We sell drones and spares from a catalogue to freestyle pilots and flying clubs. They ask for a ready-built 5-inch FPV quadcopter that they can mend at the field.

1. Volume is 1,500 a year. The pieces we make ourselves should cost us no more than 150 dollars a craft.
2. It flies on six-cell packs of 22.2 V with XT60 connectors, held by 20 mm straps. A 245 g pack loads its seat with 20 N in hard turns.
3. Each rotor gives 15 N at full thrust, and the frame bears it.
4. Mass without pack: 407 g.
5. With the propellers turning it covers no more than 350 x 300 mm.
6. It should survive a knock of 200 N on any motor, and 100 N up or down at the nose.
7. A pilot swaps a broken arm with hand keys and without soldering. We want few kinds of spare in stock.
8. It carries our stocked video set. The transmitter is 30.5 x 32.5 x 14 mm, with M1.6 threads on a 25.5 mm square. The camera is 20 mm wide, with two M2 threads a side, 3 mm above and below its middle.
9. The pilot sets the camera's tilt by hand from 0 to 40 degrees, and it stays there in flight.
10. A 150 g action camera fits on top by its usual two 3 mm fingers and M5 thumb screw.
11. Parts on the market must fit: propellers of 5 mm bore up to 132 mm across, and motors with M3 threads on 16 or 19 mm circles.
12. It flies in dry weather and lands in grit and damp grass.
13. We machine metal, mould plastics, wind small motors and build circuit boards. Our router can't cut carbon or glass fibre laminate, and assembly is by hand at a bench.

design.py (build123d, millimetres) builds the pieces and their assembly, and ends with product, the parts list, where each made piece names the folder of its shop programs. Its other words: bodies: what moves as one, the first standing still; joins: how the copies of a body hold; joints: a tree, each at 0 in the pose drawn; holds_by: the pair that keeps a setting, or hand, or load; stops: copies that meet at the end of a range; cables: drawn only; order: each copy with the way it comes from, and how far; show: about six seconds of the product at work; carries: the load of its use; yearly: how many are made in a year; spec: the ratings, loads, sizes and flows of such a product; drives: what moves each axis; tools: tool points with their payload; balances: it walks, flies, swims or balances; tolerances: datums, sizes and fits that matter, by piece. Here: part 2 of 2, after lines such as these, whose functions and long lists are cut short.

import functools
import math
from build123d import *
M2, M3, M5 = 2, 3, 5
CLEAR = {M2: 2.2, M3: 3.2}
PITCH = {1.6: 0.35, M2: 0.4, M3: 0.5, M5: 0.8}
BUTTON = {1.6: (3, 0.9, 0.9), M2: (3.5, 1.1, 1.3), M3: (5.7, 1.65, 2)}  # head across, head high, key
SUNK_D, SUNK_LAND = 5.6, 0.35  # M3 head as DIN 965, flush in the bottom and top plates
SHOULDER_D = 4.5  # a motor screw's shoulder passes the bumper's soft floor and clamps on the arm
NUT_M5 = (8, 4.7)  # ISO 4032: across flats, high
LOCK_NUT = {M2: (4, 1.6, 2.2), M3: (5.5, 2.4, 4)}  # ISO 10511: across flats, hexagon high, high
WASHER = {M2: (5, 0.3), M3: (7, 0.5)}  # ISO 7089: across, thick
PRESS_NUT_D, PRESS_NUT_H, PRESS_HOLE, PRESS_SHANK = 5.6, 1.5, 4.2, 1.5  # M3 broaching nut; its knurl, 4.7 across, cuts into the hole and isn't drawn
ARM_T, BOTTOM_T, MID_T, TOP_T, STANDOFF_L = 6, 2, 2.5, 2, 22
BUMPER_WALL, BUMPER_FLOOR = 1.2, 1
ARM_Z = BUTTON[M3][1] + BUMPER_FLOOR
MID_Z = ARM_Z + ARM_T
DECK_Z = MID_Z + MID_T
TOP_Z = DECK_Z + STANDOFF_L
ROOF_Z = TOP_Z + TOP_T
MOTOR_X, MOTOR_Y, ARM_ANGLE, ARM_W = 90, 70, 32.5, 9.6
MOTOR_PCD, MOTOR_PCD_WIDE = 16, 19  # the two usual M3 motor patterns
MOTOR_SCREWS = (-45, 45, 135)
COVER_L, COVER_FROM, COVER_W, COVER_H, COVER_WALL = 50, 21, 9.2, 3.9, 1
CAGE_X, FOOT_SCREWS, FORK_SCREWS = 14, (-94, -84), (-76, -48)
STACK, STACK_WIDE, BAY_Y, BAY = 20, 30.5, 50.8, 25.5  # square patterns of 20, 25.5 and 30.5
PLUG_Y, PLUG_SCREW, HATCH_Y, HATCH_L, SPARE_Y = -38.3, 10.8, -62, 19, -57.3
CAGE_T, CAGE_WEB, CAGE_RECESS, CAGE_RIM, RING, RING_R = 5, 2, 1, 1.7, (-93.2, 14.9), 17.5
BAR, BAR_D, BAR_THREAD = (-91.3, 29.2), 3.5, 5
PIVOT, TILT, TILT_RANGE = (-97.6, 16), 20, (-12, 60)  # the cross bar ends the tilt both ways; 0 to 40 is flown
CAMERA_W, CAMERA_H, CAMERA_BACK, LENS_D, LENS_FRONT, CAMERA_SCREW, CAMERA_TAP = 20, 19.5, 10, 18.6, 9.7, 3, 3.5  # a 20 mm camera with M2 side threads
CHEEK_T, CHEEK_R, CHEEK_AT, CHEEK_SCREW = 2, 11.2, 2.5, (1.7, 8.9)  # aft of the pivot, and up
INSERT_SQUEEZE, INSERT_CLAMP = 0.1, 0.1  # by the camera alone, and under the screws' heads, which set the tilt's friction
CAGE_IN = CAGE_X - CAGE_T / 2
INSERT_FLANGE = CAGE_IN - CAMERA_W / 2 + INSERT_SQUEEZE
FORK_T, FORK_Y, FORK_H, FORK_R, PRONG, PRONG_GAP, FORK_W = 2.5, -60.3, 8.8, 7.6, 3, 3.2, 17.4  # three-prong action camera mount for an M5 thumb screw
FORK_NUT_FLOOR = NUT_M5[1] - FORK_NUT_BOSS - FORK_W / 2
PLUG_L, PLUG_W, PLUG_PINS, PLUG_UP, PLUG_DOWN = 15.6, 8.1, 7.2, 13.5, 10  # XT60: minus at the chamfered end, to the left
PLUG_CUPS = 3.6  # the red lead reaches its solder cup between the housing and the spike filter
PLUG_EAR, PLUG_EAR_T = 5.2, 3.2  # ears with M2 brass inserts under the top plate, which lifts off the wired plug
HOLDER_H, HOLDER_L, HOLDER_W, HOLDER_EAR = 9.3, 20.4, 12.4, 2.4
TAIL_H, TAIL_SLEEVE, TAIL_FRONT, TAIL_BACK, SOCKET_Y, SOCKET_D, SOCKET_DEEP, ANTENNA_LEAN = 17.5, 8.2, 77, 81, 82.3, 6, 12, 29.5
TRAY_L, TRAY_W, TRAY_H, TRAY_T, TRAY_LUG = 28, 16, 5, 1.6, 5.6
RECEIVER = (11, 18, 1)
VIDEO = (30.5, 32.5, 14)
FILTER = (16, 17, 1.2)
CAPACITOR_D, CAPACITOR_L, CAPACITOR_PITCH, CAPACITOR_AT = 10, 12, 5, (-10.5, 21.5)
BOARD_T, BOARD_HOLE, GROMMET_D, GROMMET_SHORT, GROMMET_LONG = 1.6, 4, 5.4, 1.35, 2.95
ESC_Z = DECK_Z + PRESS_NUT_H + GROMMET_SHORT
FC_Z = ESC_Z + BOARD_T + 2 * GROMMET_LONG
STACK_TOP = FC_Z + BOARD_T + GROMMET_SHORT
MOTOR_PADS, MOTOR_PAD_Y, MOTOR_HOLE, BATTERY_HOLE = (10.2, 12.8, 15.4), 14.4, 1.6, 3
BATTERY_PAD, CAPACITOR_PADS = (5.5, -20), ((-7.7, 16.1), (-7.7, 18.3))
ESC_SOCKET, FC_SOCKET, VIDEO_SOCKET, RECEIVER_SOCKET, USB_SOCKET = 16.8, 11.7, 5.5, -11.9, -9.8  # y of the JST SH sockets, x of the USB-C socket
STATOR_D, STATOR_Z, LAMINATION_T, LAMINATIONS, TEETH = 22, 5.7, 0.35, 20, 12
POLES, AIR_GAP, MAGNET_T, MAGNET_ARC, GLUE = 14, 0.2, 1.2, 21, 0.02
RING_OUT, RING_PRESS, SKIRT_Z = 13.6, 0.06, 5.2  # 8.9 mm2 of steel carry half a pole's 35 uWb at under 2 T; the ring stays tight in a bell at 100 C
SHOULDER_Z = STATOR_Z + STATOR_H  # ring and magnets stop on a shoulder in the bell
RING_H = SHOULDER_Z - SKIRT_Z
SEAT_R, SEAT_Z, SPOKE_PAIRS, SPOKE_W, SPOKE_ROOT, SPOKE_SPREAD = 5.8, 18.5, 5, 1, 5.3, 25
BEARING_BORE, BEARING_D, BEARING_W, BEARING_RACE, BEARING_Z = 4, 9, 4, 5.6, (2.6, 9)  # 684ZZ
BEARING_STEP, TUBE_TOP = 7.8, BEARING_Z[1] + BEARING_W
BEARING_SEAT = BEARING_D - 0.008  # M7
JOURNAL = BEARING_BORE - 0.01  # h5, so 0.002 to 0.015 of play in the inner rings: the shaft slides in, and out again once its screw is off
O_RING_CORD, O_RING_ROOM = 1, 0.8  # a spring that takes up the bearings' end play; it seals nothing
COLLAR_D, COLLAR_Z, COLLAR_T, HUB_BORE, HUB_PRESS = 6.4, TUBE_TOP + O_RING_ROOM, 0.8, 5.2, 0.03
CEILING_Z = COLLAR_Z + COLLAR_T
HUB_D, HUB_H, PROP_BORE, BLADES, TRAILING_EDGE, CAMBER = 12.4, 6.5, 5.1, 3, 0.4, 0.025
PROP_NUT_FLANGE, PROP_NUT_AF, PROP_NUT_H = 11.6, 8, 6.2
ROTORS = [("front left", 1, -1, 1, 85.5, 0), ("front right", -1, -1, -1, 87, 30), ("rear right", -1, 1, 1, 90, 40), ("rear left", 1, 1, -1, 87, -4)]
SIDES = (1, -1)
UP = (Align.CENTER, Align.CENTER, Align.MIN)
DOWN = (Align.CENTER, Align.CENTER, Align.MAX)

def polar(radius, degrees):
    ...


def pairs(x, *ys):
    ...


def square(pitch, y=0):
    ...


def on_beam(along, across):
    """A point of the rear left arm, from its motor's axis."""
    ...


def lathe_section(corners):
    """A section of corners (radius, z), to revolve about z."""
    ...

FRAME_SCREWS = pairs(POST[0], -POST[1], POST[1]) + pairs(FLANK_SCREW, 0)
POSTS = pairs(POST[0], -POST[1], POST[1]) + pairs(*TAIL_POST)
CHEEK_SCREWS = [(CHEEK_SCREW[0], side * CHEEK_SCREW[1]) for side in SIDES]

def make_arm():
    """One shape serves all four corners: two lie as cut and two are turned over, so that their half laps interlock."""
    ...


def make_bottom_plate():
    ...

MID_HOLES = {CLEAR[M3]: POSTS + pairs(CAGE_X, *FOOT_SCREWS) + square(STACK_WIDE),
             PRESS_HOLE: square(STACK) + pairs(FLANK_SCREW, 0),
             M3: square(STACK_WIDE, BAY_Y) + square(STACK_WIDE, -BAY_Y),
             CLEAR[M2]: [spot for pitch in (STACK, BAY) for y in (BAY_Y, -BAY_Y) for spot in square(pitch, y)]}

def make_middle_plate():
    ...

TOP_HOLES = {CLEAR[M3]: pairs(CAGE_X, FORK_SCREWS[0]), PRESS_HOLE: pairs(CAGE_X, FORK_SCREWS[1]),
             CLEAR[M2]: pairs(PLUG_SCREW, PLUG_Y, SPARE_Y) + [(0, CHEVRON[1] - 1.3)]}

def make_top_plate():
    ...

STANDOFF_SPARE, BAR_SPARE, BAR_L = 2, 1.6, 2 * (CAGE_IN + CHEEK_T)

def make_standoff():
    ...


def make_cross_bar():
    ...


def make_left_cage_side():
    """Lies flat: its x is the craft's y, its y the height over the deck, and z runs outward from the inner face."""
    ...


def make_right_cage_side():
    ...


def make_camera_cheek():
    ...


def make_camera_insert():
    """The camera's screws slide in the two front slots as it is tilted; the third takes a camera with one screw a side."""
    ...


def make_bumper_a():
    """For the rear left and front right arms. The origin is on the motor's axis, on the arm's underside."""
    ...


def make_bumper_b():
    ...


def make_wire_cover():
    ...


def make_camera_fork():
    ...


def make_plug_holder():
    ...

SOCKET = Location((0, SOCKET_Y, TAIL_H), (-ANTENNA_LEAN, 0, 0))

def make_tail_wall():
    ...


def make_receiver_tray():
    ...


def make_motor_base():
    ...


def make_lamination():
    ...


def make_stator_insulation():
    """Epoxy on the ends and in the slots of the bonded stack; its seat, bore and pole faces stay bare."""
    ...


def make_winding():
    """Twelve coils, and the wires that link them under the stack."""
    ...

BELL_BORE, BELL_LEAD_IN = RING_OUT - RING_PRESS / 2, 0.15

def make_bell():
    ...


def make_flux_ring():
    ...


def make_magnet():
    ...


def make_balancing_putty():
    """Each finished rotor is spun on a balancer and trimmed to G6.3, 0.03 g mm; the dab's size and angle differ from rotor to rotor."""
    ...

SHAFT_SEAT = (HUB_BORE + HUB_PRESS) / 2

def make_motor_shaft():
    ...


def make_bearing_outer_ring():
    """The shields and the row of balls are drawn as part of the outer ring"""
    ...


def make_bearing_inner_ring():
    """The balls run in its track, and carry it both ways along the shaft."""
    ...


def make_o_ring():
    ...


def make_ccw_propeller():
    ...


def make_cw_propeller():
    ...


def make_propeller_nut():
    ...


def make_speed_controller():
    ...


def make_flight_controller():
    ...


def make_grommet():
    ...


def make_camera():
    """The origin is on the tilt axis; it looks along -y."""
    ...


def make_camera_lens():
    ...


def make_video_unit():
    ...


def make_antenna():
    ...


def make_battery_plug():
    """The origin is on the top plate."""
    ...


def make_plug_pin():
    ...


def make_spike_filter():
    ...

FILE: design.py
def make_receiver():
    with BuildPart() as receiver:
        Box(*RECEIVER, align=UP)
        with Locations((0, 1, RECEIVER[2])):
            Box(8, 8, 1.4, align=UP)
        with Locations((0, -6.3, RECEIVER[2])):  # ceramic antenna
            Box(3.6, 3.6, 4, align=UP)
    return receiver.part


def make_capacitor():
    with BuildPart() as can:
        revolve(lathe_section([(0, 0), (CAPACITOR_D / 2, 0, 0.6), (CAPACITOR_D / 2, CAPACITOR_L, 0.6), (0, CAPACITOR_L)]))
    return can.part


# ================================================================ Screws and nuts
def make_button_screw(d, length):
    across, high, key = BUTTON[d]
    with BuildPart() as screw:
        with BuildSketch(Plane.XZ):
            with BuildLine():
                Polyline((0.65 * key, high), (0, high), (0, -length), (0.38 * d, -length), (d / 2, 0.12 * d - length), (d / 2, 0), (across / 2, 0), (across / 2, 0.15 * high))
                RadiusArc((across / 2, 0.15 * high), (0.65 * key, high), -0.55 * across)
            make_face()
        revolve()
        with BuildSketch(Plane.XY.offset(high)):
            RegularPolygon(key / 2, 6, major_radius=False)
        extrude(amount=-0.65 * high, mode=Mode.SUBTRACT)
    return screw.part


MOTOR_SCREW_L = BUMPER_FLOOR + ARM_T + 3  # its tip stays in the foot, 1.1 under the winding


def make_motor_screw():
    with BuildPart() as screw:
        add(make_button_screw(M3, MOTOR_SCREW_L))
        Cylinder(SHOULDER_D / 2, BUMPER_FLOOR, align=DOWN)
    return screw.part


SUNK_CONE = (SUNK_D - M3) / 2


def make_sunk_screw(length):
    """The origin is at the rim of the cone; the length includes the head."""
    tip = SUNK_LAND - length
    with BuildPart() as screw:
        revolve(lathe_section([(0, SUNK_LAND), (SUNK_D / 2, SUNK_LAND), (SUNK_D / 2, 0), (M3 / 2, -SUNK_CONE), (M3 / 2, tip + 0.3), (M3 / 2 - 0.3, tip), (0, tip)]))
        with BuildSketch(Plane.XY.offset(SUNK_LAND)):
            RegularPolygon(1, 6, major_radius=False)
        extrude(amount=-1.2, mode=Mode.SUBTRACT)
    return screw.part


def hexagon_nut(d, flats, high):
    with BuildPart() as nut:
        with BuildSketch():
            RegularPolygon(flats / 2, 6, major_radius=False)
        extrude(amount=high)
        revolve(lathe_section([(d / 2, 0), (flats / 2 - 0.05, 0), (0.6 * flats, 0.07 * flats), (0.6 * flats, high - 0.07 * flats), (flats / 2 - 0.05, high), (d / 2, high)]), mode=Mode.INTERSECT)
    return nut.part


def make_fork_nut():
    return hexagon_nut(M5, *NUT_M5)


def make_lock_nut(d):
    flats, high, top = LOCK_NUT[d]
    with BuildPart() as nut:
        add(hexagon_nut(d, flats, high))
        revolve(lathe_section([(d / 2, high), (0.47 * flats, high), (0.47 * flats, top, 0.07 * flats), (d / 2, top)]))
    return nut.part


def make_washer(d):
    with BuildPart() as washer:
        Cylinder(WASHER[d][0] / 2, WASHER[d][1], align=UP)
        Hole(CLEAR[d] / 2)
    return washer.part


def make_press_nut():
    with BuildPart() as nut:
        Cylinder(PRESS_NUT_D / 2, PRESS_NUT_H, align=UP)
        Cylinder(PRESS_HOLE / 2 + 0.03, PRESS_SHANK, align=DOWN)
        Hole(M3 / 2)
    return nut.part


# ================================================================ Places
OVER = Rot(180, 0, 0)
HEADINGS = [math.degrees(math.atan2(end * math.sin(math.radians(ARM_ANGLE)), side * math.cos(math.radians(ARM_ANGLE)))) for _, side, end, *_ in ROTORS]
AXES = [Pos(side * MOTOR_X, end * MOTOR_Y, MID_Z) for _, side, end, *_ in ROTORS]
MOTORS = [axis * Rot(0, 0, heading) for axis, heading in zip(AXES, HEADINGS)]
BELLS = [axis * Rot(0, 0, rotor[5]) for axis, rotor in zip(AXES, ROTORS)]
PROPELLERS = [axis * Pos(0, 0, SEAT_Z) * Rot(0, 0, rotor[4]) for axis, rotor in zip(AXES, ROTORS)]
ARM_TURNS = [Rot(180, 0, 0), Rot(0, 0, 180), Rot(0, 180, 0), Rot(0, 0, 0)]
MOTOR_SCREW_PLACES = [motor * Pos(*polar(MOTOR_PCD / 2, side * end * angle), -ARM_T - BUMPER_FLOOR) * OVER for motor, (_, side, end, *_) in zip(MOTORS, ROTORS) for angle in MOTOR_SCREWS]
CAMERA = Location((0, PIVOT[0], DECK_Z + PIVOT[1]), (-TILT, 0, 0))
PLUG = Pos(0, PLUG_Y, ROOF_Z)
FILTER_Z, CAPACITOR_Z = ROOF_Z - PLUG_DOWN - PLUG_CUPS, DECK_Z + CAPACITOR_D / 2


def sideways(x, y=0, z=0, way=1):
    """A place whose z points along the craft's x, to the left or to the right, and whose x points aft."""
    return Location(Plane((x, y, z), x_dir=(0, 1, 0), z_dir=(way, 0, 0)))


def level(spots, z, over=False):
    return [Pos(x, y, z) * OVER if over else Pos(x, y, z) for x, y in spots]


def copies(places, piece):
    return [place * piece for place in places]


if __name__ == "__main__":
    lamination = make_lamination()
    assembly = Compound(children=[
        Pos(0, 0, ARM_Z - BOTTOM_T) * make_bottom_plate(),  # Bottom plate-1
        *copies([Pos(0, 0, ARM_Z + ARM_T / 2) * turn for turn in ARM_TURNS], make_arm()),  # Arm
        Pos(0, 0, MID_Z) * make_middle_plate(),  # Middle plate-1
        Pos(0, 0, TOP_Z) * make_top_plate(),  # Top plate-1
        *copies(level(POSTS, DECK_Z), make_standoff()),  # Standoff
        *copies(level(MID_HOLES[PRESS_HOLE], DECK_Z) + level(TOP_HOLES[PRESS_HOLE], TOP_Z, True), make_press_nut()),  # Press nut
        *copies(level(FRAME_SCREWS[:4], ARM_Z - BOTTOM_T + SUNK_LAND, True), make_sunk_screw(16)),  # Arm screw
        *copies(level(FRAME_SCREWS[4:], ARM_Z - BOTTOM_T + SUNK_LAND, True), make_sunk_screw(12)),  # Lap screw
        *copies(level(POSTS, ROOF_Z - SUNK_LAND), make_sunk_screw(8)),  # Top plate screw
        *copies(level(POSTS[4:], MID_Z, True), make_button_screw(M3, 8)),  # Tail screw

        sideways(CAGE_IN, 0, DECK_Z) * make_left_cage_side(),  # Left cage side-1
        sideways(-CAGE_IN, 0, DECK_Z) * make_right_cage_side(),  # Right cage side-1
        sideways(-BAR_L / 2, BAR[0], DECK_Z + BAR[1]) * make_cross_bar(),  # Cross bar-1
        *copies([sideways(side * (BAR_L / 2 + CAGE_WEB), BAR[0], DECK_Z + BAR[1], side) for side in SIDES], make_button_screw(M2, 6)),  # Cross bar screw
        *copies(level(pairs(CAGE_X, *FOOT_SCREWS), MID_Z, True), make_button_screw(M3, 6)),  # Cage screw
        *copies([CAMERA * sideways(side * CAGE_IN, way=side) for side in SIDES], make_camera_cheek()),  # Camera cheek
        *copies([CAMERA * sideways(side * CAGE_IN, *spot, -side) for side in SIDES for spot in CHEEK_SCREWS], make_button_screw(M2, 4)),  # Cheek screw
        *copies([CAMERA * sideways(side * (CAGE_IN - INSERT_FLANGE), way=side) for side in SIDES], make_camera_insert()),  # Camera insert
        CAMERA * make_camera(),  # Camera-1
        CAMERA * Pos(0, 1.6 - LENS_FRONT, 0) * Rot(90, 0, 0) * make_camera_lens(),  # Camera lens-1
        *copies([CAMERA * sideways(side * (CAGE_IN + CHEEK_T - INSERT_CLAMP), 0, up * CAMERA_SCREW, side) for side in SIDES for up in SIDES], make_button_screw(M2, 6)),  # Camera screw

        Pos(0, 0, ROOF_Z) * make_camera_fork(),  # Camera fork-1
        sideways(FORK_NUT_FLOOR, FORK_Y, ROOF_Z + FORK_H, -1) * make_fork_nut(),  # Fork nut-1
        *copies(level(pairs(CAGE_X, FORK_SCREWS[0]), ROOF_Z + FORK_T), make_washer(M3)),  # Fork washer
        *copies(level(pairs(CAGE_X, FORK_SCREWS[0]), ROOF_Z + FORK_T + WASHER[M3][1]), make_button_screw(M3, 8)),  # Fork screw
        *copies(level(pairs(CAGE_X, FORK_SCREWS[1]), ROOF_Z + FORK_T), make_button_screw(M3, 6)),  # Rear fork screw
        PLUG * make_plug_holder(),  # Plug holder-1
        PLUG * make_battery_plug(),  # Battery plug-1
        *copies(level(pairs(PLUG_PINS / 2, PLUG_Y), ROOF_Z), make_plug_pin()),  # Plug pin
        Pos(0, PLUG_Y - 3.2, FILTER_Z) * make_spike_filter(),  # Spike filter-1
        *copies(level(pairs(PLUG_SCREW, PLUG_Y), ROOF_Z + HOLDER_H), make_button_screw(M2, 14)),  # Holder screw
        *copies(level(square(BAY, -BAY_Y), DECK_Z + TRAY_T), make_lock_nut(M2)),  # Small nut
        Pos(0, -BAY_Y, DECK_Z) * make_receiver_tray(),  # Receiver tray-1
        Pos(0, -BAY_Y - 3, DECK_Z + TRAY_T) * make_receiver(),  # Receiver-1
        *copies(level(square(BAY, -BAY_Y), MID_Z, True), make_button_screw(M2, 7)),  # Tray screw
        Pos(0, BAY_Y, DECK_Z) * make_video_unit(),  # Video unit-1
        *copies(level(square(BAY, BAY_Y), MID_Z, True), make_button_screw(1.6, 5)),  # Video unit screw
        Pos(0, 0, DECK_Z) * make_tail_wall(),  # Tail wall-1
        Pos(0, 0, DECK_Z) * SOCKET * make_antenna(),  # Antenna-1

        *copies(level(square(STACK), MID_Z, True), make_button_screw(M3, 20)),  # Stack screw
        Pos(0, 0, ESC_Z) * make_speed_controller(),  # Speed controller board-1
        Pos(0, 0, FC_Z) * make_flight_controller(),  # Flight controller board-1
        *copies(level(square(STACK), ESC_Z) + level(square(STACK), FC_Z + BOARD_T, True), make_grommet()),  # Grommet

        *copies(level(square(STACK), STACK_TOP), make_lock_nut(M3)),  # Stack nut
        Location((*CAPACITOR_AT, CAPACITOR_Z), (-90, 0, 0)) * make_capacitor(),  # Capacitor-1

        *copies([motor * Pos(0, 0, -ARM_T) for motor in MOTORS[1::2]], make_bumper_a()),  # Bumper A
        *copies([motor * Pos(0, 0, -ARM_T) for motor in MOTORS[0::2]], make_bumper_b()),  # Bumper B
        *copies([motor * Pos(-COVER_FROM - COVER_L, 0, 0) for motor in MOTORS], make_wire_cover()),  # Wire cover
        *copies(MOTOR_SCREW_PLACES, make_motor_screw()),  # Motor screw
        *copies(MOTORS, make_motor_base()),  # Motor base
        *copies([motor * Pos(0, 0, z) for motor in MOTORS for z in BEARING_Z], make_bearing_outer_ring()),  # Bearing outer ring
        *copies([motor * Pos(0, 0, z) for motor in MOTORS for z in BEARING_Z], make_bearing_inner_ring()),  # Bearing inner ring
        *copies([motor * Pos(0, 0, STATOR_Z + k * LAMINATION_T) for motor in MOTORS for k in range(LAMINATIONS)], lamination),  # Stator lamination
        *copies([motor * Pos(0, 0, STATOR_Z) for motor in MOTORS], make_stator_insulation()),  # Stator insulation
        *copies([motor * Pos(0, 0, STATOR_Z) for motor in MOTORS], make_winding()),  # Stator winding
        *copies(BELLS, make_bell()),  # Rotor bell
        *copies([bell * Pos(0, 0, SKIRT_Z) for bell in BELLS], make_flux_ring()),  # Rotor flux ring
        *copies([bell * Pos(0, 0, STATOR_Z) * Rot(0, 0, k * 360 / POLES) for bell in BELLS for k in range(POLES)], make_magnet()),  # Rotor magnet
        *copies([bell * Pos(0, 0, SHOULDER_Z + 0.3) for bell in BELLS], make_balancing_putty()),  # Balancing putty
        *copies(BELLS, make_motor_shaft()),  # Motor shaft
        *copies([bell * Pos(0, 0, TUBE_TOP + O_RING_ROOM / 2) for bell in BELLS], make_o_ring()),  # Preload ring
        *copies([bell * Pos(0, 0, BEARING_Z[0]) * OVER for bell in BELLS], make_washer(M2)),  # Shaft washer
        *copies([bell * Pos(0, 0, BEARING_Z[0] - WASHER[M2][1]) * OVER for bell in BELLS], make_button_screw(M2, 4)),  # Shaft screw
        *copies(PROPELLERS[0::2], make_ccw_propeller()),  # Propeller CCW
        *copies(PROPELLERS[1::2], make_cw_propeller()),  # Propeller CW
        *copies([hub * Pos(0, 0, HUB_H) for hub in PROPELLERS], make_propeller_nut()),  # Propeller nut
    ])


# ================================================================ Product
def named(piece, *numbers):
    return [f"{piece}-{n}" for n in numbers]


def all_of(piece, count):
    return named(piece, *range(1, count + 1))


def of_motor(k, piece, count=1):
    """The copies of a piece that belong to motor k, from 0."""
    return named(piece, *range(k * count + 1, (k + 1) * count + 1))


LOCKED = " with thread-locking patch"


def made(folder, material, finish):
    return {"folder": folder, "material": material, "finish": finish}


def thread(male, d, start, end):
    return {"male": male, "d": d, "pitch": PITCH[d], "from": list(start), "to": list(end)}


def small_screw(d, length, extra=LOCKED):
    return {"bought": f"button head socket screw M{d}x{length}{extra}", "material": "steel", "finish": "stainless steel", "threads": [thread(True, d, (0, 0, 0), (0, 0, -length))]}


def sunk_screw(length):
    return {"bought": f"countersunk socket screw M3x{length}, head as DIN 965,{LOCKED}", "material": "steel", "finish": "stainless steel",
            "threads": [thread(True, M3, (0, 0, -SUNK_CONE), (0, 0, SUNK_LAND - length))]}


def standard(name, finish="stainless steel"):
    return {"bought": name, "finish": finish}


def put(names, way=(0, 0, 1), travel=40):
    return {"put": [names] if isinstance(names, str) else names, "from": list(way), "travel": travel}


BELOW, LEFT, RIGHT = (0, 0, -1), (1, 0, 0), (-1, 0, 0)
PROPELLER_NAMES = ["Propeller CCW-1", "Propeller CW-1", "Propeller CCW-2", "Propeller CW-2"]
CARBON, CARBON_GREY, ANODISED, TPU, SMOKED = "#464648 plastic", "#464648 anodised", "#2e2e30 anodised", "#2c2c2e plastic", "#8e8e92 plastic"


def motor_steps(k):
    one = lambda piece: of_motor(k, piece)
    outer, inner = of_motor(k, "Bearing outer ring", 2), of_motor(k, "Bearing inner ring", 2)
    lowest, *others = of_motor(k, "Stator lamination", LAMINATIONS)
    return [{"group": f"wound stack {k + 1}", "steps": [{"put": [lowest]}, *map(put, others), {"put": one("Stator insulation"), "in_place": "poured"},
                                                       {"put": one("Stator winding"), "in_place": "wound"}]},
            {"group": f"stator {k + 1}", "steps": [{"put": one("Motor base")}, put([outer[0], inner[0]], BELOW), put([outer[1], inner[1]]), put(f"@wound stack {k + 1}")]},
            {"group": f"rotor {k + 1}", "steps": [{"put": one("Rotor bell")}, put(one("Motor shaft"), BELOW), put(one("Rotor flux ring"), BELOW),
                                                 put(of_motor(k, "Rotor magnet", POLES), BELOW), {"put": one("Balancing putty"), "in_place": "poured"}, put(one("Preload ring"), BELOW)]},
            {"group": f"motor {k + 1}", "steps": [{"put": [f"@stator {k + 1}"]}, put(f"@rotor {k + 1}"), put(one("Shaft washer"), BELOW), put(one("Shaft screw"), BELOW)]}]


def motor_joins(k):
    one, stack = lambda piece: of_motor(k, piece)[0], of_motor(k, "Stator lamination", LAMINATIONS)
    # The sheets are piled on a keyed mandrel and baked into one stack by their bonding varnish; the stack is then coated, wound and glued on the tube
    return [*[[upper, lower, "glue"] for lower, upper in zip(stack, stack[1:])], *[[name, one("Motor base"), "glue"] for name in stack],
            [one("Stator insulation"), stack[0], "glue"], [one("Stator winding"), one("Stator insulation"), "tie"],
            *[[name, one("Motor base"), "press"] for name in of_motor(k, "Bearing outer ring", 2)],
            # The oiled shaft slides through the inner rings, which turn with it: its screw draws the washer against the lower one and the O-ring against the upper
            [one("Motor shaft"), one("Rotor bell"), "press"], [one("Rotor flux ring"), one("Rotor bell"), "press"], [one("Balancing putty"), one("Rotor bell"), "glue"],
            *[[name, one("Rotor flux ring"), "glue"] for name in of_motor(k, "Rotor magnet", POLES)],
            [one("Wire cover"), one("Arm"), "glue"]]


def rotor_body(k):
    single = ("Rotor bell", "Rotor flux ring", "Balancing putty", "Motor shaft", "Preload ring", "Shaft washer", "Shaft screw", "Propeller nut")
    return [name for piece in single for name in of_motor(k, piece)] + of_motor(k, "Rotor magnet", POLES) + of_motor(k, "Bearing inner ring", 2) + [PROPELLER_NAMES[k]]


def cage_steps(k, side, way):
    inward = [-v for v in way]
    return {"group": f"{side} cage", "steps": [{"put": [f"{side.capitalize()} cage side-1"]}, put(f"Camera cheek-{k + 1}", inward),
                                               put(of_motor(k, "Cheek screw", 2), inward), put(f"Camera insert-{k + 1}", inward)]}


def spin(turns):
    return {f"{name} rotor": 360 * turns for name, *_ in ROTORS}


def cable(d, colour, stations, first="frame"):
    """Stations are places, each with the cable's direction there."""
    return {"d": d, "finish": f"{colour} plastic", "through": [["frame" if k else first, list(spot), list(way.normalized())] for k, (spot, way) in enumerate(stations)]}


def bent(radius, *corners):
    """The stations of straight runs that are joined by bends."""
    spots = [Vector(corner) for corner in corners]
    runs = [(b - a).normalized() for a, b in zip(spots, spots[1:])]
    stations = [(spots[0], runs[0])]
    for spot, come, go in zip(spots[1:], runs, runs[1:]):
        reach = radius * math.tan(math.radians(come.get_angle(go)) / 2)
        stations += [(spot - come * reach, come), (spot + go * reach, go)]
    return stations + [(spots[-1], runs[-1])]


def motor_lead(side, end, k):
    """From its pad round the outside of the standoff, then under the cover to the coils. Rows: along the beam, across it, height, slopes."""
    pad = (Vector(MOTOR_PADS[k], MOTOR_PAD_Y) - Vector(MOTOR_X, MOTOR_Y)).rotate(Axis.Z, -ARM_ANGLE).X
    pitch, on_board, on_arm = MOTOR_WIRE + 0.05, ESC_Z + BOARD_T + MOTOR_WIRE / 2, MID_Z + MOTOR_WIRE / 2 + 0.05
    wide, near, mouth = -3.6 - k * pitch, (1 - k) * pitch, -COVER_FROM - COVER_L
    rows = [(pad, wide, on_board, 0, 0), (-90, wide, on_board, 0, 0), (-83.5, wide, MID_Z + 6.5, 0, -0.36),
            (-77, (wide + near) / 2, MID_Z + 3.9, 0.72, -0.48), (mouth + 0.6, near, MID_Z + 1.8, 0, -0.2),
            (mouth + 9, near, on_arm, 0, 0), (-17, near, on_arm, 0, 0), (-8.3, near, MID_Z + 3.5, 0, 0.65)]
    mirrored = lambda x, y, z: Vector(side * x, end * y, z)
    return cable(MOTOR_WIRE, "black", [(mirrored(*on_beam(u, v), z), mirrored(*Vector(1, dv, dz).rotate(Axis.Z, ARM_ANGLE))) for u, v, z, dv, dz in rows])


def harness(colours, radius, *corners):
    """Wires side by side at the pitch of a JST SH socket, through corners (y, z); at a socket they run straight for the length of their plug."""
    return [cable(SIGNAL_WIRE, colour, bent(radius, *[(k - (len(colours) - 1) / 2, y, z) for y, z in corners])) for k, colour in enumerate(colours)]


def battery_lead(colour, side, z, bend):
    """From a pin of the plug, over or under the spike filter, to the speed controller's pad on the other side."""
    x, pad_y = BATTERY_PAD
    return cable(BATTERY_WIRE, colour, bent(11, (-side * PLUG_PINS / 2, PLUG_Y, z), (side * x, pad_y - bend, z), (side * x, pad_y, ESC_TOP + 0.3)))


MOTOR_WIRE, BATTERY_WIRE, SIGNAL_WIRE, CAMERA_COAX, ANTENNA_COAX = 1.8, 3.5, 0.7, 1.6, 1.1  # 20, 14 and 30 AWG silicone wire
ESC_TOP, FC_TOP, VIDEO_FRONT, VIDEO_BACK = ESC_Z + BOARD_T, FC_Z + BOARD_T, BAY_Y - VIDEO[1] / 2, BAY_Y + VIDEO[1] / 2
SOCKET_MOUTH, SOCKET_MIDDLE, SOCKET_TALL, SOCKET_OFF, SOCKET_PLUG = 2.6, 1.5, 4.3, 0.45, 2  # JST SH, side and top entry; how far a mated plug stands out
LOOP_Y, VIDEO_LEAD_Z = ESC_SOCKET + SOCKET_MOUTH + SOCKET_PLUG + 7, FC_TOP + SOCKET_TALL + SOCKET_PLUG + 2.2
ANTENNA_FOOT = (Pos(0, 0, DECK_Z) * SOCKET * Pos(0, 0, -SOCKET_DEEP)).position
CAMERA_TAIL = (CAMERA * Pos(0, CAMERA_BACK + 1.5, 0)).position
CAN_X, CAN_Y = CAPACITOR_AT
CAMERA_UNIT, PLUG_UNIT = "DJI O3 camera module, 155 degree lens, with the long 150 mm coaxial lead", "XT60 male panel plug with two threaded ears, 60 A"

product = {
    "name": "5-inch FPV freestyle quadcopter drone",
    "yearly": 1500,
    "pieces": {
        "Bottom plate": made("bottom_plate", "aluminium 7075-T6", CARBON_GREY),
        "Arm": made("arm", "aluminium 7075-T6", CARBON_GREY),
        "Middle plate": made("middle_plate", "phenolic laminate", CARBON),
        "Top plate": made("top_plate", "phenolic laminate", CARBON),
        "Camera cheek": made("camera_cheek", "phenolic laminate", CARBON),
        "Standoff": made("standoff", "aluminium 6061-T6", ANODISED),
        "Cross bar": made("cross_bar", "aluminium 6061-T6", ANODISED),
        "Left cage side": made("left_cage_side", "aluminium 7075-T6", ANODISED),
        "Right cage side": made("right_cage_side", "aluminium 7075-T6", ANODISED),
        "Camera insert": made("camera_insert", "silicone", "black rubber"),
        "Camera fork": made("camera_fork", "TPU", TPU),
        "Plug holder": made("plug_holder", "PA6", TPU),
        "Receiver tray": made("receiver_tray", "TPU", TPU),
        "Tail wall": made("tail_wall", "TPU", TPU),
        "Bumper A": made("bumper_a", "TPU", TPU),
        "Bumper B": made("bumper_b", "TPU", TPU),
        "Wire cover": made("wire_cover", "PC", "#262628 plastic"),
        "Motor base": made("motor_base", "aluminium 7075-T6", ANODISED),
        "Stator lamination": made("stator_lamination", "electrical steel M270-35A", "steel"),
        "Rotor bell": made("rotor_bell", "aluminium 7075-T6", ANODISED),
        "Rotor flux ring": made("rotor_flux_ring", "mild steel S235", "nickel"),
        "Motor shaft": made("motor_shaft", "stainless steel 420", "stainless steel"),
        "Propeller CCW": made("propeller_ccw", "PA6", SMOKED),
        "Propeller CW": made("propeller_cw", "PA6", SMOKED),
        "Speed controller board": made("speed_controller", "FR4", "green"),
        "Flight controller board": made("flight_controller", "FR4", "green"),
        "Stator winding": {"bought": "enamelled copper wire, class 200, wound as 12 coils for a 2207 brushless motor of 1750 rpm/V, 22.2 V 40 A", "material": "copper", "finish": "copper", "grams": 5.5},
        "Stator insulation": {"bought": "insulating epoxy resin for stator slots, class H", "material": "resin", "finish": "#2f6b2a plastic", "grams": 0.3},
        "Balancing putty": {"bought": "two-part epoxy resin putty for balancing rotors", "material": "resin", "finish": "#3a5aa0 plastic", "grams": 0.01},
        "Rotor magnet": {"bought": "N52H neodymium arc magnet 7 x 4.3 x 1.2", "material": "steel", "finish": "nickel", "grams": 0.27},
        "Bearing outer ring": standard("BEARING 684"),
        "Bearing inner ring": standard("BEARING 684"),
        "Preload ring": standard("ORING 4x1", "black rubber"),
        "Propeller nut": {"bought": "flanged nylon-insert lock nut M5", "material": "steel", "finish": "zinc steel", "grams": 1.8, "threads": [thread(False, M5, (0, 0, 0), (0, 0, PROP_NUT_H))]},
        "Camera": {"bought": CAMERA_UNIT, "finish": "#303032 plastic", "grams": 7.5,
                   "threads": [thread(False, M2, (side * CAMERA_W / 2, 0, up * CAMERA_SCREW), (side * (CAMERA_W / 2 - CAMERA_TAP), 0, up * CAMERA_SCREW)) for side in SIDES for up in SIDES]},
        "Camera lens": {"bought": CAMERA_UNIT, "material": "glass", "finish": "#101014 plastic", "grams": 0.8},
        "Video unit": {"bought": "DJI O3 Air Unit video transmitter, 7.4 to 26.4 V", "material": "aluminium", "finish": "#58585a paint", "grams": 28,
                       "threads": [thread(False, 1.6, (x, y, 0), (x, y, 3.5)) for x, y in square(BAY)]},
        "Antenna": {"bought": "5.8 GHz video antenna with two coaxial leads", "finish": "#2c2c2e plastic", "grams": 3},
        "Receiver": {"bought": "2.4 GHz radio control receiver with ceramic antenna, 5 V", "finish": "#303032 plastic", "grams": 1},
        "Battery plug": {"bought": PLUG_UNIT, "material": "PA6", "finish": "#e09a14 plastic", "grams": 2.4,
                         "threads": [thread(False, M2, (x, 0, -TOP_T), (x, 0, -TOP_T - PLUG_EAR_T)) for x, _ in pairs(PLUG_SCREW, 0)]},
        "Plug pin": {"bought": PLUG_UNIT, "material": "brass", "finish": "gold", "grams": 1.7},
        "Spike filter": {"bought": "TVS spike filter module for XT60, 6S", "finish": "#24382a plastic", "grams": 1.5},
        "Capacitor": {"bought": "low-ESR polymer electrolytic capacitor 470uF 35V, 10 x 12", "finish": "black plastic", "grams": 2},
        "Grommet": {"bought": "M3 silicone damping grommet for 4 mm board holes", "material": "silicone", "finish": "black rubber"},
        "Press nut": {"bought": "knurled broaching press nut M3 for laminates", "material": "steel", "finish": "blackened steel", "threads": [thread(False, M3, (0, 0, PRESS_NUT_H), (0, 0, -PRESS_SHANK))]},
        "Arm screw": sunk_screw(16), "Lap screw": sunk_screw(12), "Top plate screw": sunk_screw(8),
        **{name: standard(f"ISO7380 M3x{length}{LOCKED}") for name, length in
           (("Tail screw", 8), ("Cage screw", 6), ("Fork screw", 8), ("Rear fork screw", 6), ("Stack screw", 20))},
        "Motor screw": {"bought": f"button head shoulder screw M3x{MOTOR_SCREW_L}, shoulder {SHOULDER_D} x {BUMPER_FLOOR},{LOCKED}", "material": "steel", "finish": "stainless steel",
                        "threads": [thread(True, M3, (0, 0, -BUMPER_FLOOR), (0, 0, -MOTOR_SCREW_L))]},
        "Cross bar screw": small_screw(M2, 6), "Cheek screw": small_screw(M2, 4), "Camera screw": small_screw(M2, 6), "Holder screw": small_screw(M2, 14),
        "Tray screw": small_screw(M2, 7, ""), "Shaft screw": small_screw(M2, 4), "Video unit screw": small_screw(1.6, 5),
        "Fork nut": standard("ISO4032 M5"), "Fork washer": standard("ISO7089 M3"), "Shaft washer": standard("ISO7089 M2"), "Stack nut": standard("ISO10511 M3"), "Small nut": standard("ISO10511 M2"),
    },
    "bodies": {"frame": ["Bottom plate-1"], **{f"{name} rotor": rotor_body(k) for k, (name, *_) in enumerate(ROTORS)},
               "camera": ["Camera-1", "Camera lens-1", *all_of("Camera screw", 4)]},
    "joins": [*[join for k in range(4) for join in motor_joins(k)],
              *[[name, "Middle plate-1", "press"] for name in all_of("Press nut", 6)], *[[name, "Top plate-1", "press"] for name in named("Press nut", 7, 8)],
              *[["Tail wall-1", name, "press"] for name in named("Standoff", 5, 6)], ["Antenna-1", "Tail wall-1", "press"], ["Fork nut-1", "Camera fork-1", "press"],
              *[[name, "Battery plug-1", "press"] for name in all_of("Plug pin", 2)], *[["Spike filter-1", name, "solder"] for name in all_of("Plug pin", 2)],
              ["Camera lens-1", "Camera-1", "glue"],
              ["Receiver-1", "Receiver tray-1", "glue"], ["Capacitor-1", "Middle plate-1", "glue"]],
    "joints": [*[{"name": f"{name} rotor", "type": "hinge", "on": "frame", "moves": f"{name} rotor", "at": list(axis.position), "axis": [0, 0, way]}
                 for (name, _, _, way, *_), axis in zip(ROTORS, AXES)],
               {"name": "camera tilt", "type": "hinge", "on": "frame", "moves": "camera", "at": list(CAMERA.position), "axis": [-1, 0, 0],
                "range": [angle - TILT for angle in TILT_RANGE], "holds_by": ["Camera screw-1", "Camera insert-1"]}],
    "stops": [{"joint": "camera tilt", "at": angle - TILT, "between": ["Camera-1", "Cross bar-1"]} for angle in TILT_RANGE],
    # 1750 rpm/V is 5.5 mN m/A: 18 A lasting, 37 A at peak; 30,000 rpm under load
    "drives": [{"joint": f"{name} rotor", "by": [f"Stator winding-{k + 1}", f"Rotor flux ring-{k + 1}"], "rated": 0.1, "peak": 0.2, "speed": 180000}
               for k, (name, *_) in enumerate(ROTORS)],
    "tools": [{"on": "Camera fork-1", "at": [0, FORK_Y, ROOF_Z + FORK_H], "payload_kg": 0.15}],
    "carries": [{"on": ["Top plate-1"], "newtons": 20}],  # a 245 g pack in a turn of 8 g; its two straps and its pad are packed loose in the box
    "balances": True,
    "tolerances": {
        "Motor shaft": {"features": [{"at": [JOURNAL / 2, 0, BEARING_Z[1]], "size": "h5", "ra": 0.4}, {"at": [SHAFT_SEAT, 0, CEILING_Z + 1], "size": "js6"}]},
        "Motor base": {"features": [{"at": [BEARING_SEAT / 2, 0, z + BEARING_W / 2], "size": "JS7"} for z in BEARING_Z]},
        "Rotor bell": {"features": [{"at": [HUB_BORE / 2, 0, CEILING_Z + 1], "size": "H7"}, {"at": [BELL_BORE, 0, SKIRT_Z + RING_H / 2], "size": "H7"}]},
        "Rotor flux ring": {"features": [{"at": [RING_OUT, 0, RING_H / 2], "size": "js7"}]},
    },
    # Battery rail: six cells, 22.2 V (25.2 V full), 60 A lasting and 150 A in bursts; XT60, spike filter, two 14 AWG leads, speed controller with its capacitor.
    # Plus is the pin at the plug's square end, on the right; its red lead crosses over the black one to the left pad.
    # 10 V, 40 mA and 3.3 V, 30 mA: converter and regulator on the speed controller, for its gate drivers and its four processors.
    # Battery rail to the flight controller, 1 A, by the eight-way lead; there 12 V, 1 A and 5 V, 1 A from two converters, and 3.3 V, 0.3 A from a regulator.
    # Motors 1 to 4: a bridge each on the speed controller, 18 A lasting and 55 A in bursts, and three 20 AWG leads each. They brake by their bridges and have no encoders.
    # Pull-downs on the gate drivers' inputs hold every bridge off while its processor is in reset.
    # The speed controller is cooled by the air of flight through the open flanks, and bears these currents only there.
    # Current sensor: shunts on the speed controller, to the flight controller by the eight-way lead, which also carries the four throttle signals.
    # Gyro and barometer: on the flight controller. Receiver: 5 V, 0.1 A and serial data by the four-way lead.
    # Video unit: 12 V, 0.9 A and serial data by the six-way lead; camera and antenna by their coaxial leads. The camera's run is 130 long, which its stock lead of 115 doesn't reach.
    # Stop: the radio's arming switch, or loss of its link, turns all bridges off. There is no fuse; the XT60 is the only isolator. The pack is the pilot's.
    "cables": [
        *[motor_lead(side, end, k) for _, side, end, *_ in ROTORS for k in range(3)],
        battery_lead("red", 1, FILTER_Z + BATTERY_WIRE / 2, 5), battery_lead("black", -1, FILTER_Z - FILTER[2] - BATTERY_WIRE / 2, 4),
        *[cable(0.8, colour, bent(2.5, (CAN_X, CAN_Y, z), (CAN_X, CAN_Y - 1.4, z), (*pad, land))) for colour, pad, z, land in
          zip(("red", "black"), CAPACITOR_PADS, [CAPACITOR_Z + side * CAPACITOR_PITCH / 2 for side in SIDES], (ESC_TOP + 0.4, ESC_Z - 0.4))],
        # The loop behind the stack lets either plug be drawn, and leaves the gyro's board free on its grommets
        *harness(("red", "black", "yellow", "black", "white", "blue", "green", "orange"), 3.5, (ESC_SOCKET + SOCKET_MOUTH, ESC_TOP + SOCKET_MIDDLE),
                 (LOOP_Y, ESC_TOP + SOCKET_MIDDLE), (LOOP_Y, FC_TOP + SOCKET_MIDDLE), (FC_SOCKET + SOCKET_MOUTH, FC_TOP + SOCKET_MIDDLE)),
        *harness(("red", "black", "white", "grey", "brown", "yellow"), 2.2, (VIDEO_SOCKET + SOCKET_OFF, FC_TOP + SOCKET_TALL),
                 (VIDEO_SOCKET + SOCKET_OFF, VIDEO_LEAD_Z), (LOOP_Y - 1, VIDEO_LEAD_Z), (LOOP_Y + 3, FC_TOP), (VIDEO_FRONT, FC_TOP)),
        *harness(("red", "black", "white", "yellow"), 2.6, (RECEIVER_SOCKET - SOCKET_MOUTH, FC_TOP + SOCKET_MIDDLE),
                 (-19.5, FC_TOP + SOCKET_MIDDLE), (-26, ESC_Z + 1), (-40, ESC_Z + 1), (-46, DECK_Z + TRAY_T + RECEIVER[2] + 0.4)),
        # The bow in the nose bay is the slack for the camera's tilt
        cable(CAMERA_COAX, "black", [(CAMERA_TAIL, Vector(0, *polar(1, -TILT))),
                                     *bent(6, (3, -74, 18.5), (13, -62, 26), (12, -46, 18.5), (12, -26, 19.8), (6.3, -15, 18.5), (6.3, VIDEO_FRONT, 18.5))], "camera"),
        *[cable(ANTENNA_COAX, "black", bent(3.6, ANTENNA_FOOT + (side * 0.7, 0, 0), ANTENNA_FOOT + (side * 0.7, *polar(-4, 90 - ANTENNA_LEAN)), (side * 4, VIDEO_BACK, ESC_Z + 0.7))) for side in SIDES],
    ],
    "order": [
        *[group for k in range(4) for group in motor_steps(k)],
        {"group": "deck", "steps": [{"put": ["Middle plate-1"]}, put(all_of("Press nut", 6)), put(all_of("Stack screw", 4), BELOW)]},
        {"group": "speed controller", "steps": [{"put": ["Speed controller board-1"]}, put(named("Grommet", 1, 2, 3, 4))]},
        {"group": "flight controller", "steps": [{"put": ["Flight controller board-1"]}, put(named("Grommet", 5, 6, 7, 8), BELOW)]},
        cage_steps(0, "left", LEFT), cage_steps(1, "right", RIGHT),
        {"group": "cage", "steps": [{"put": ["@left cage"]}, put(["Camera-1", "Camera lens-1"], RIGHT), put("Cross bar-1", RIGHT), put("@right cage", RIGHT),
                                    put(["Cross bar screw-1", *named("Camera screw", 1, 2)], LEFT), put(["Cross bar screw-2", *named("Camera screw", 3, 4)], RIGHT)]},
        {"group": "plug", "steps": [{"put": ["Battery plug-1", *all_of("Plug pin", 2)]}, put("Spike filter-1", BELOW)]},
        {"group": "top", "steps": [{"put": ["Top plate-1"]}, put(named("Press nut", 7, 8), BELOW)]},
        {"group": "fork", "steps": [{"put": ["Camera fork-1"]}, put("Fork nut-1", RIGHT)]},
        # The bottom plate lies on the flush heads of the arm screws, which stand up as pins for the arms and the deck
        {"put": ["Bottom plate-1"]}, put(all_of("Arm screw", 4), BELOW), put(named("Arm", 2, 4)), put(named("Arm", 1, 3)), put("@deck"),
        put(all_of("Standoff", 6)), put(all_of("Lap screw", 2) + all_of("Tail screw", 2), BELOW),
        put(all_of("Bumper A", 2) + all_of("Bumper B", 2), BELOW), *[put(f"@motor {k + 1}") for k in range(4)], put(all_of("Motor screw", 12), BELOW),
        put("@speed controller"), put("Capacitor-1"), put(all_of("Wire cover", 4)), put("@flight controller"), put(all_of("Stack nut", 4)),
        put("Receiver tray-1"), put(all_of("Tray screw", 4), BELOW), put(all_of("Small nut", 4)), put("Receiver-1"),
        put("Video unit-1"), put(all_of("Video unit screw", 4), BELOW), put("Tail wall-1"), put("Antenna-1", (0, *polar(1, 90 - ANTENNA_LEAN))),
        put("@cage"), put(all_of("Cage screw", 4), BELOW),
        # The plug is wired to the speed controller in the open; the top plate is lowered over it, and its window brings the ears under their screws
        put("@plug"), put("@top"), put(all_of("Top plate screw", 6)), put("Plug holder-1"), put(all_of("Holder screw", 2)),
        put("@fork"), put(all_of("Fork washer", 2)), put(all_of("Fork screw", 2) + all_of("Rear fork screw", 2)),
        put(PROPELLER_NAMES), put(all_of("Propeller nut", 4)),
    ],
    "show": [{"move": {"camera tilt": -TILT}, "seconds": 0.6}, {"move": {"camera tilt": 30}, "seconds": 0.9},
             {"move": {**spin(1), "camera tilt": 0}, "seconds": 1.3}, {"move": spin(9), "seconds": 3.5, "steady": True}],
    "spec": {"grams": 407, "volts": 22.2, "loads": [{"on": "Arm-1", "newtons": 15, "way": [0, 0, 1], "at": list(AXES[0].position)}]},  # a rotor's full thrust, alike on all four arms
}
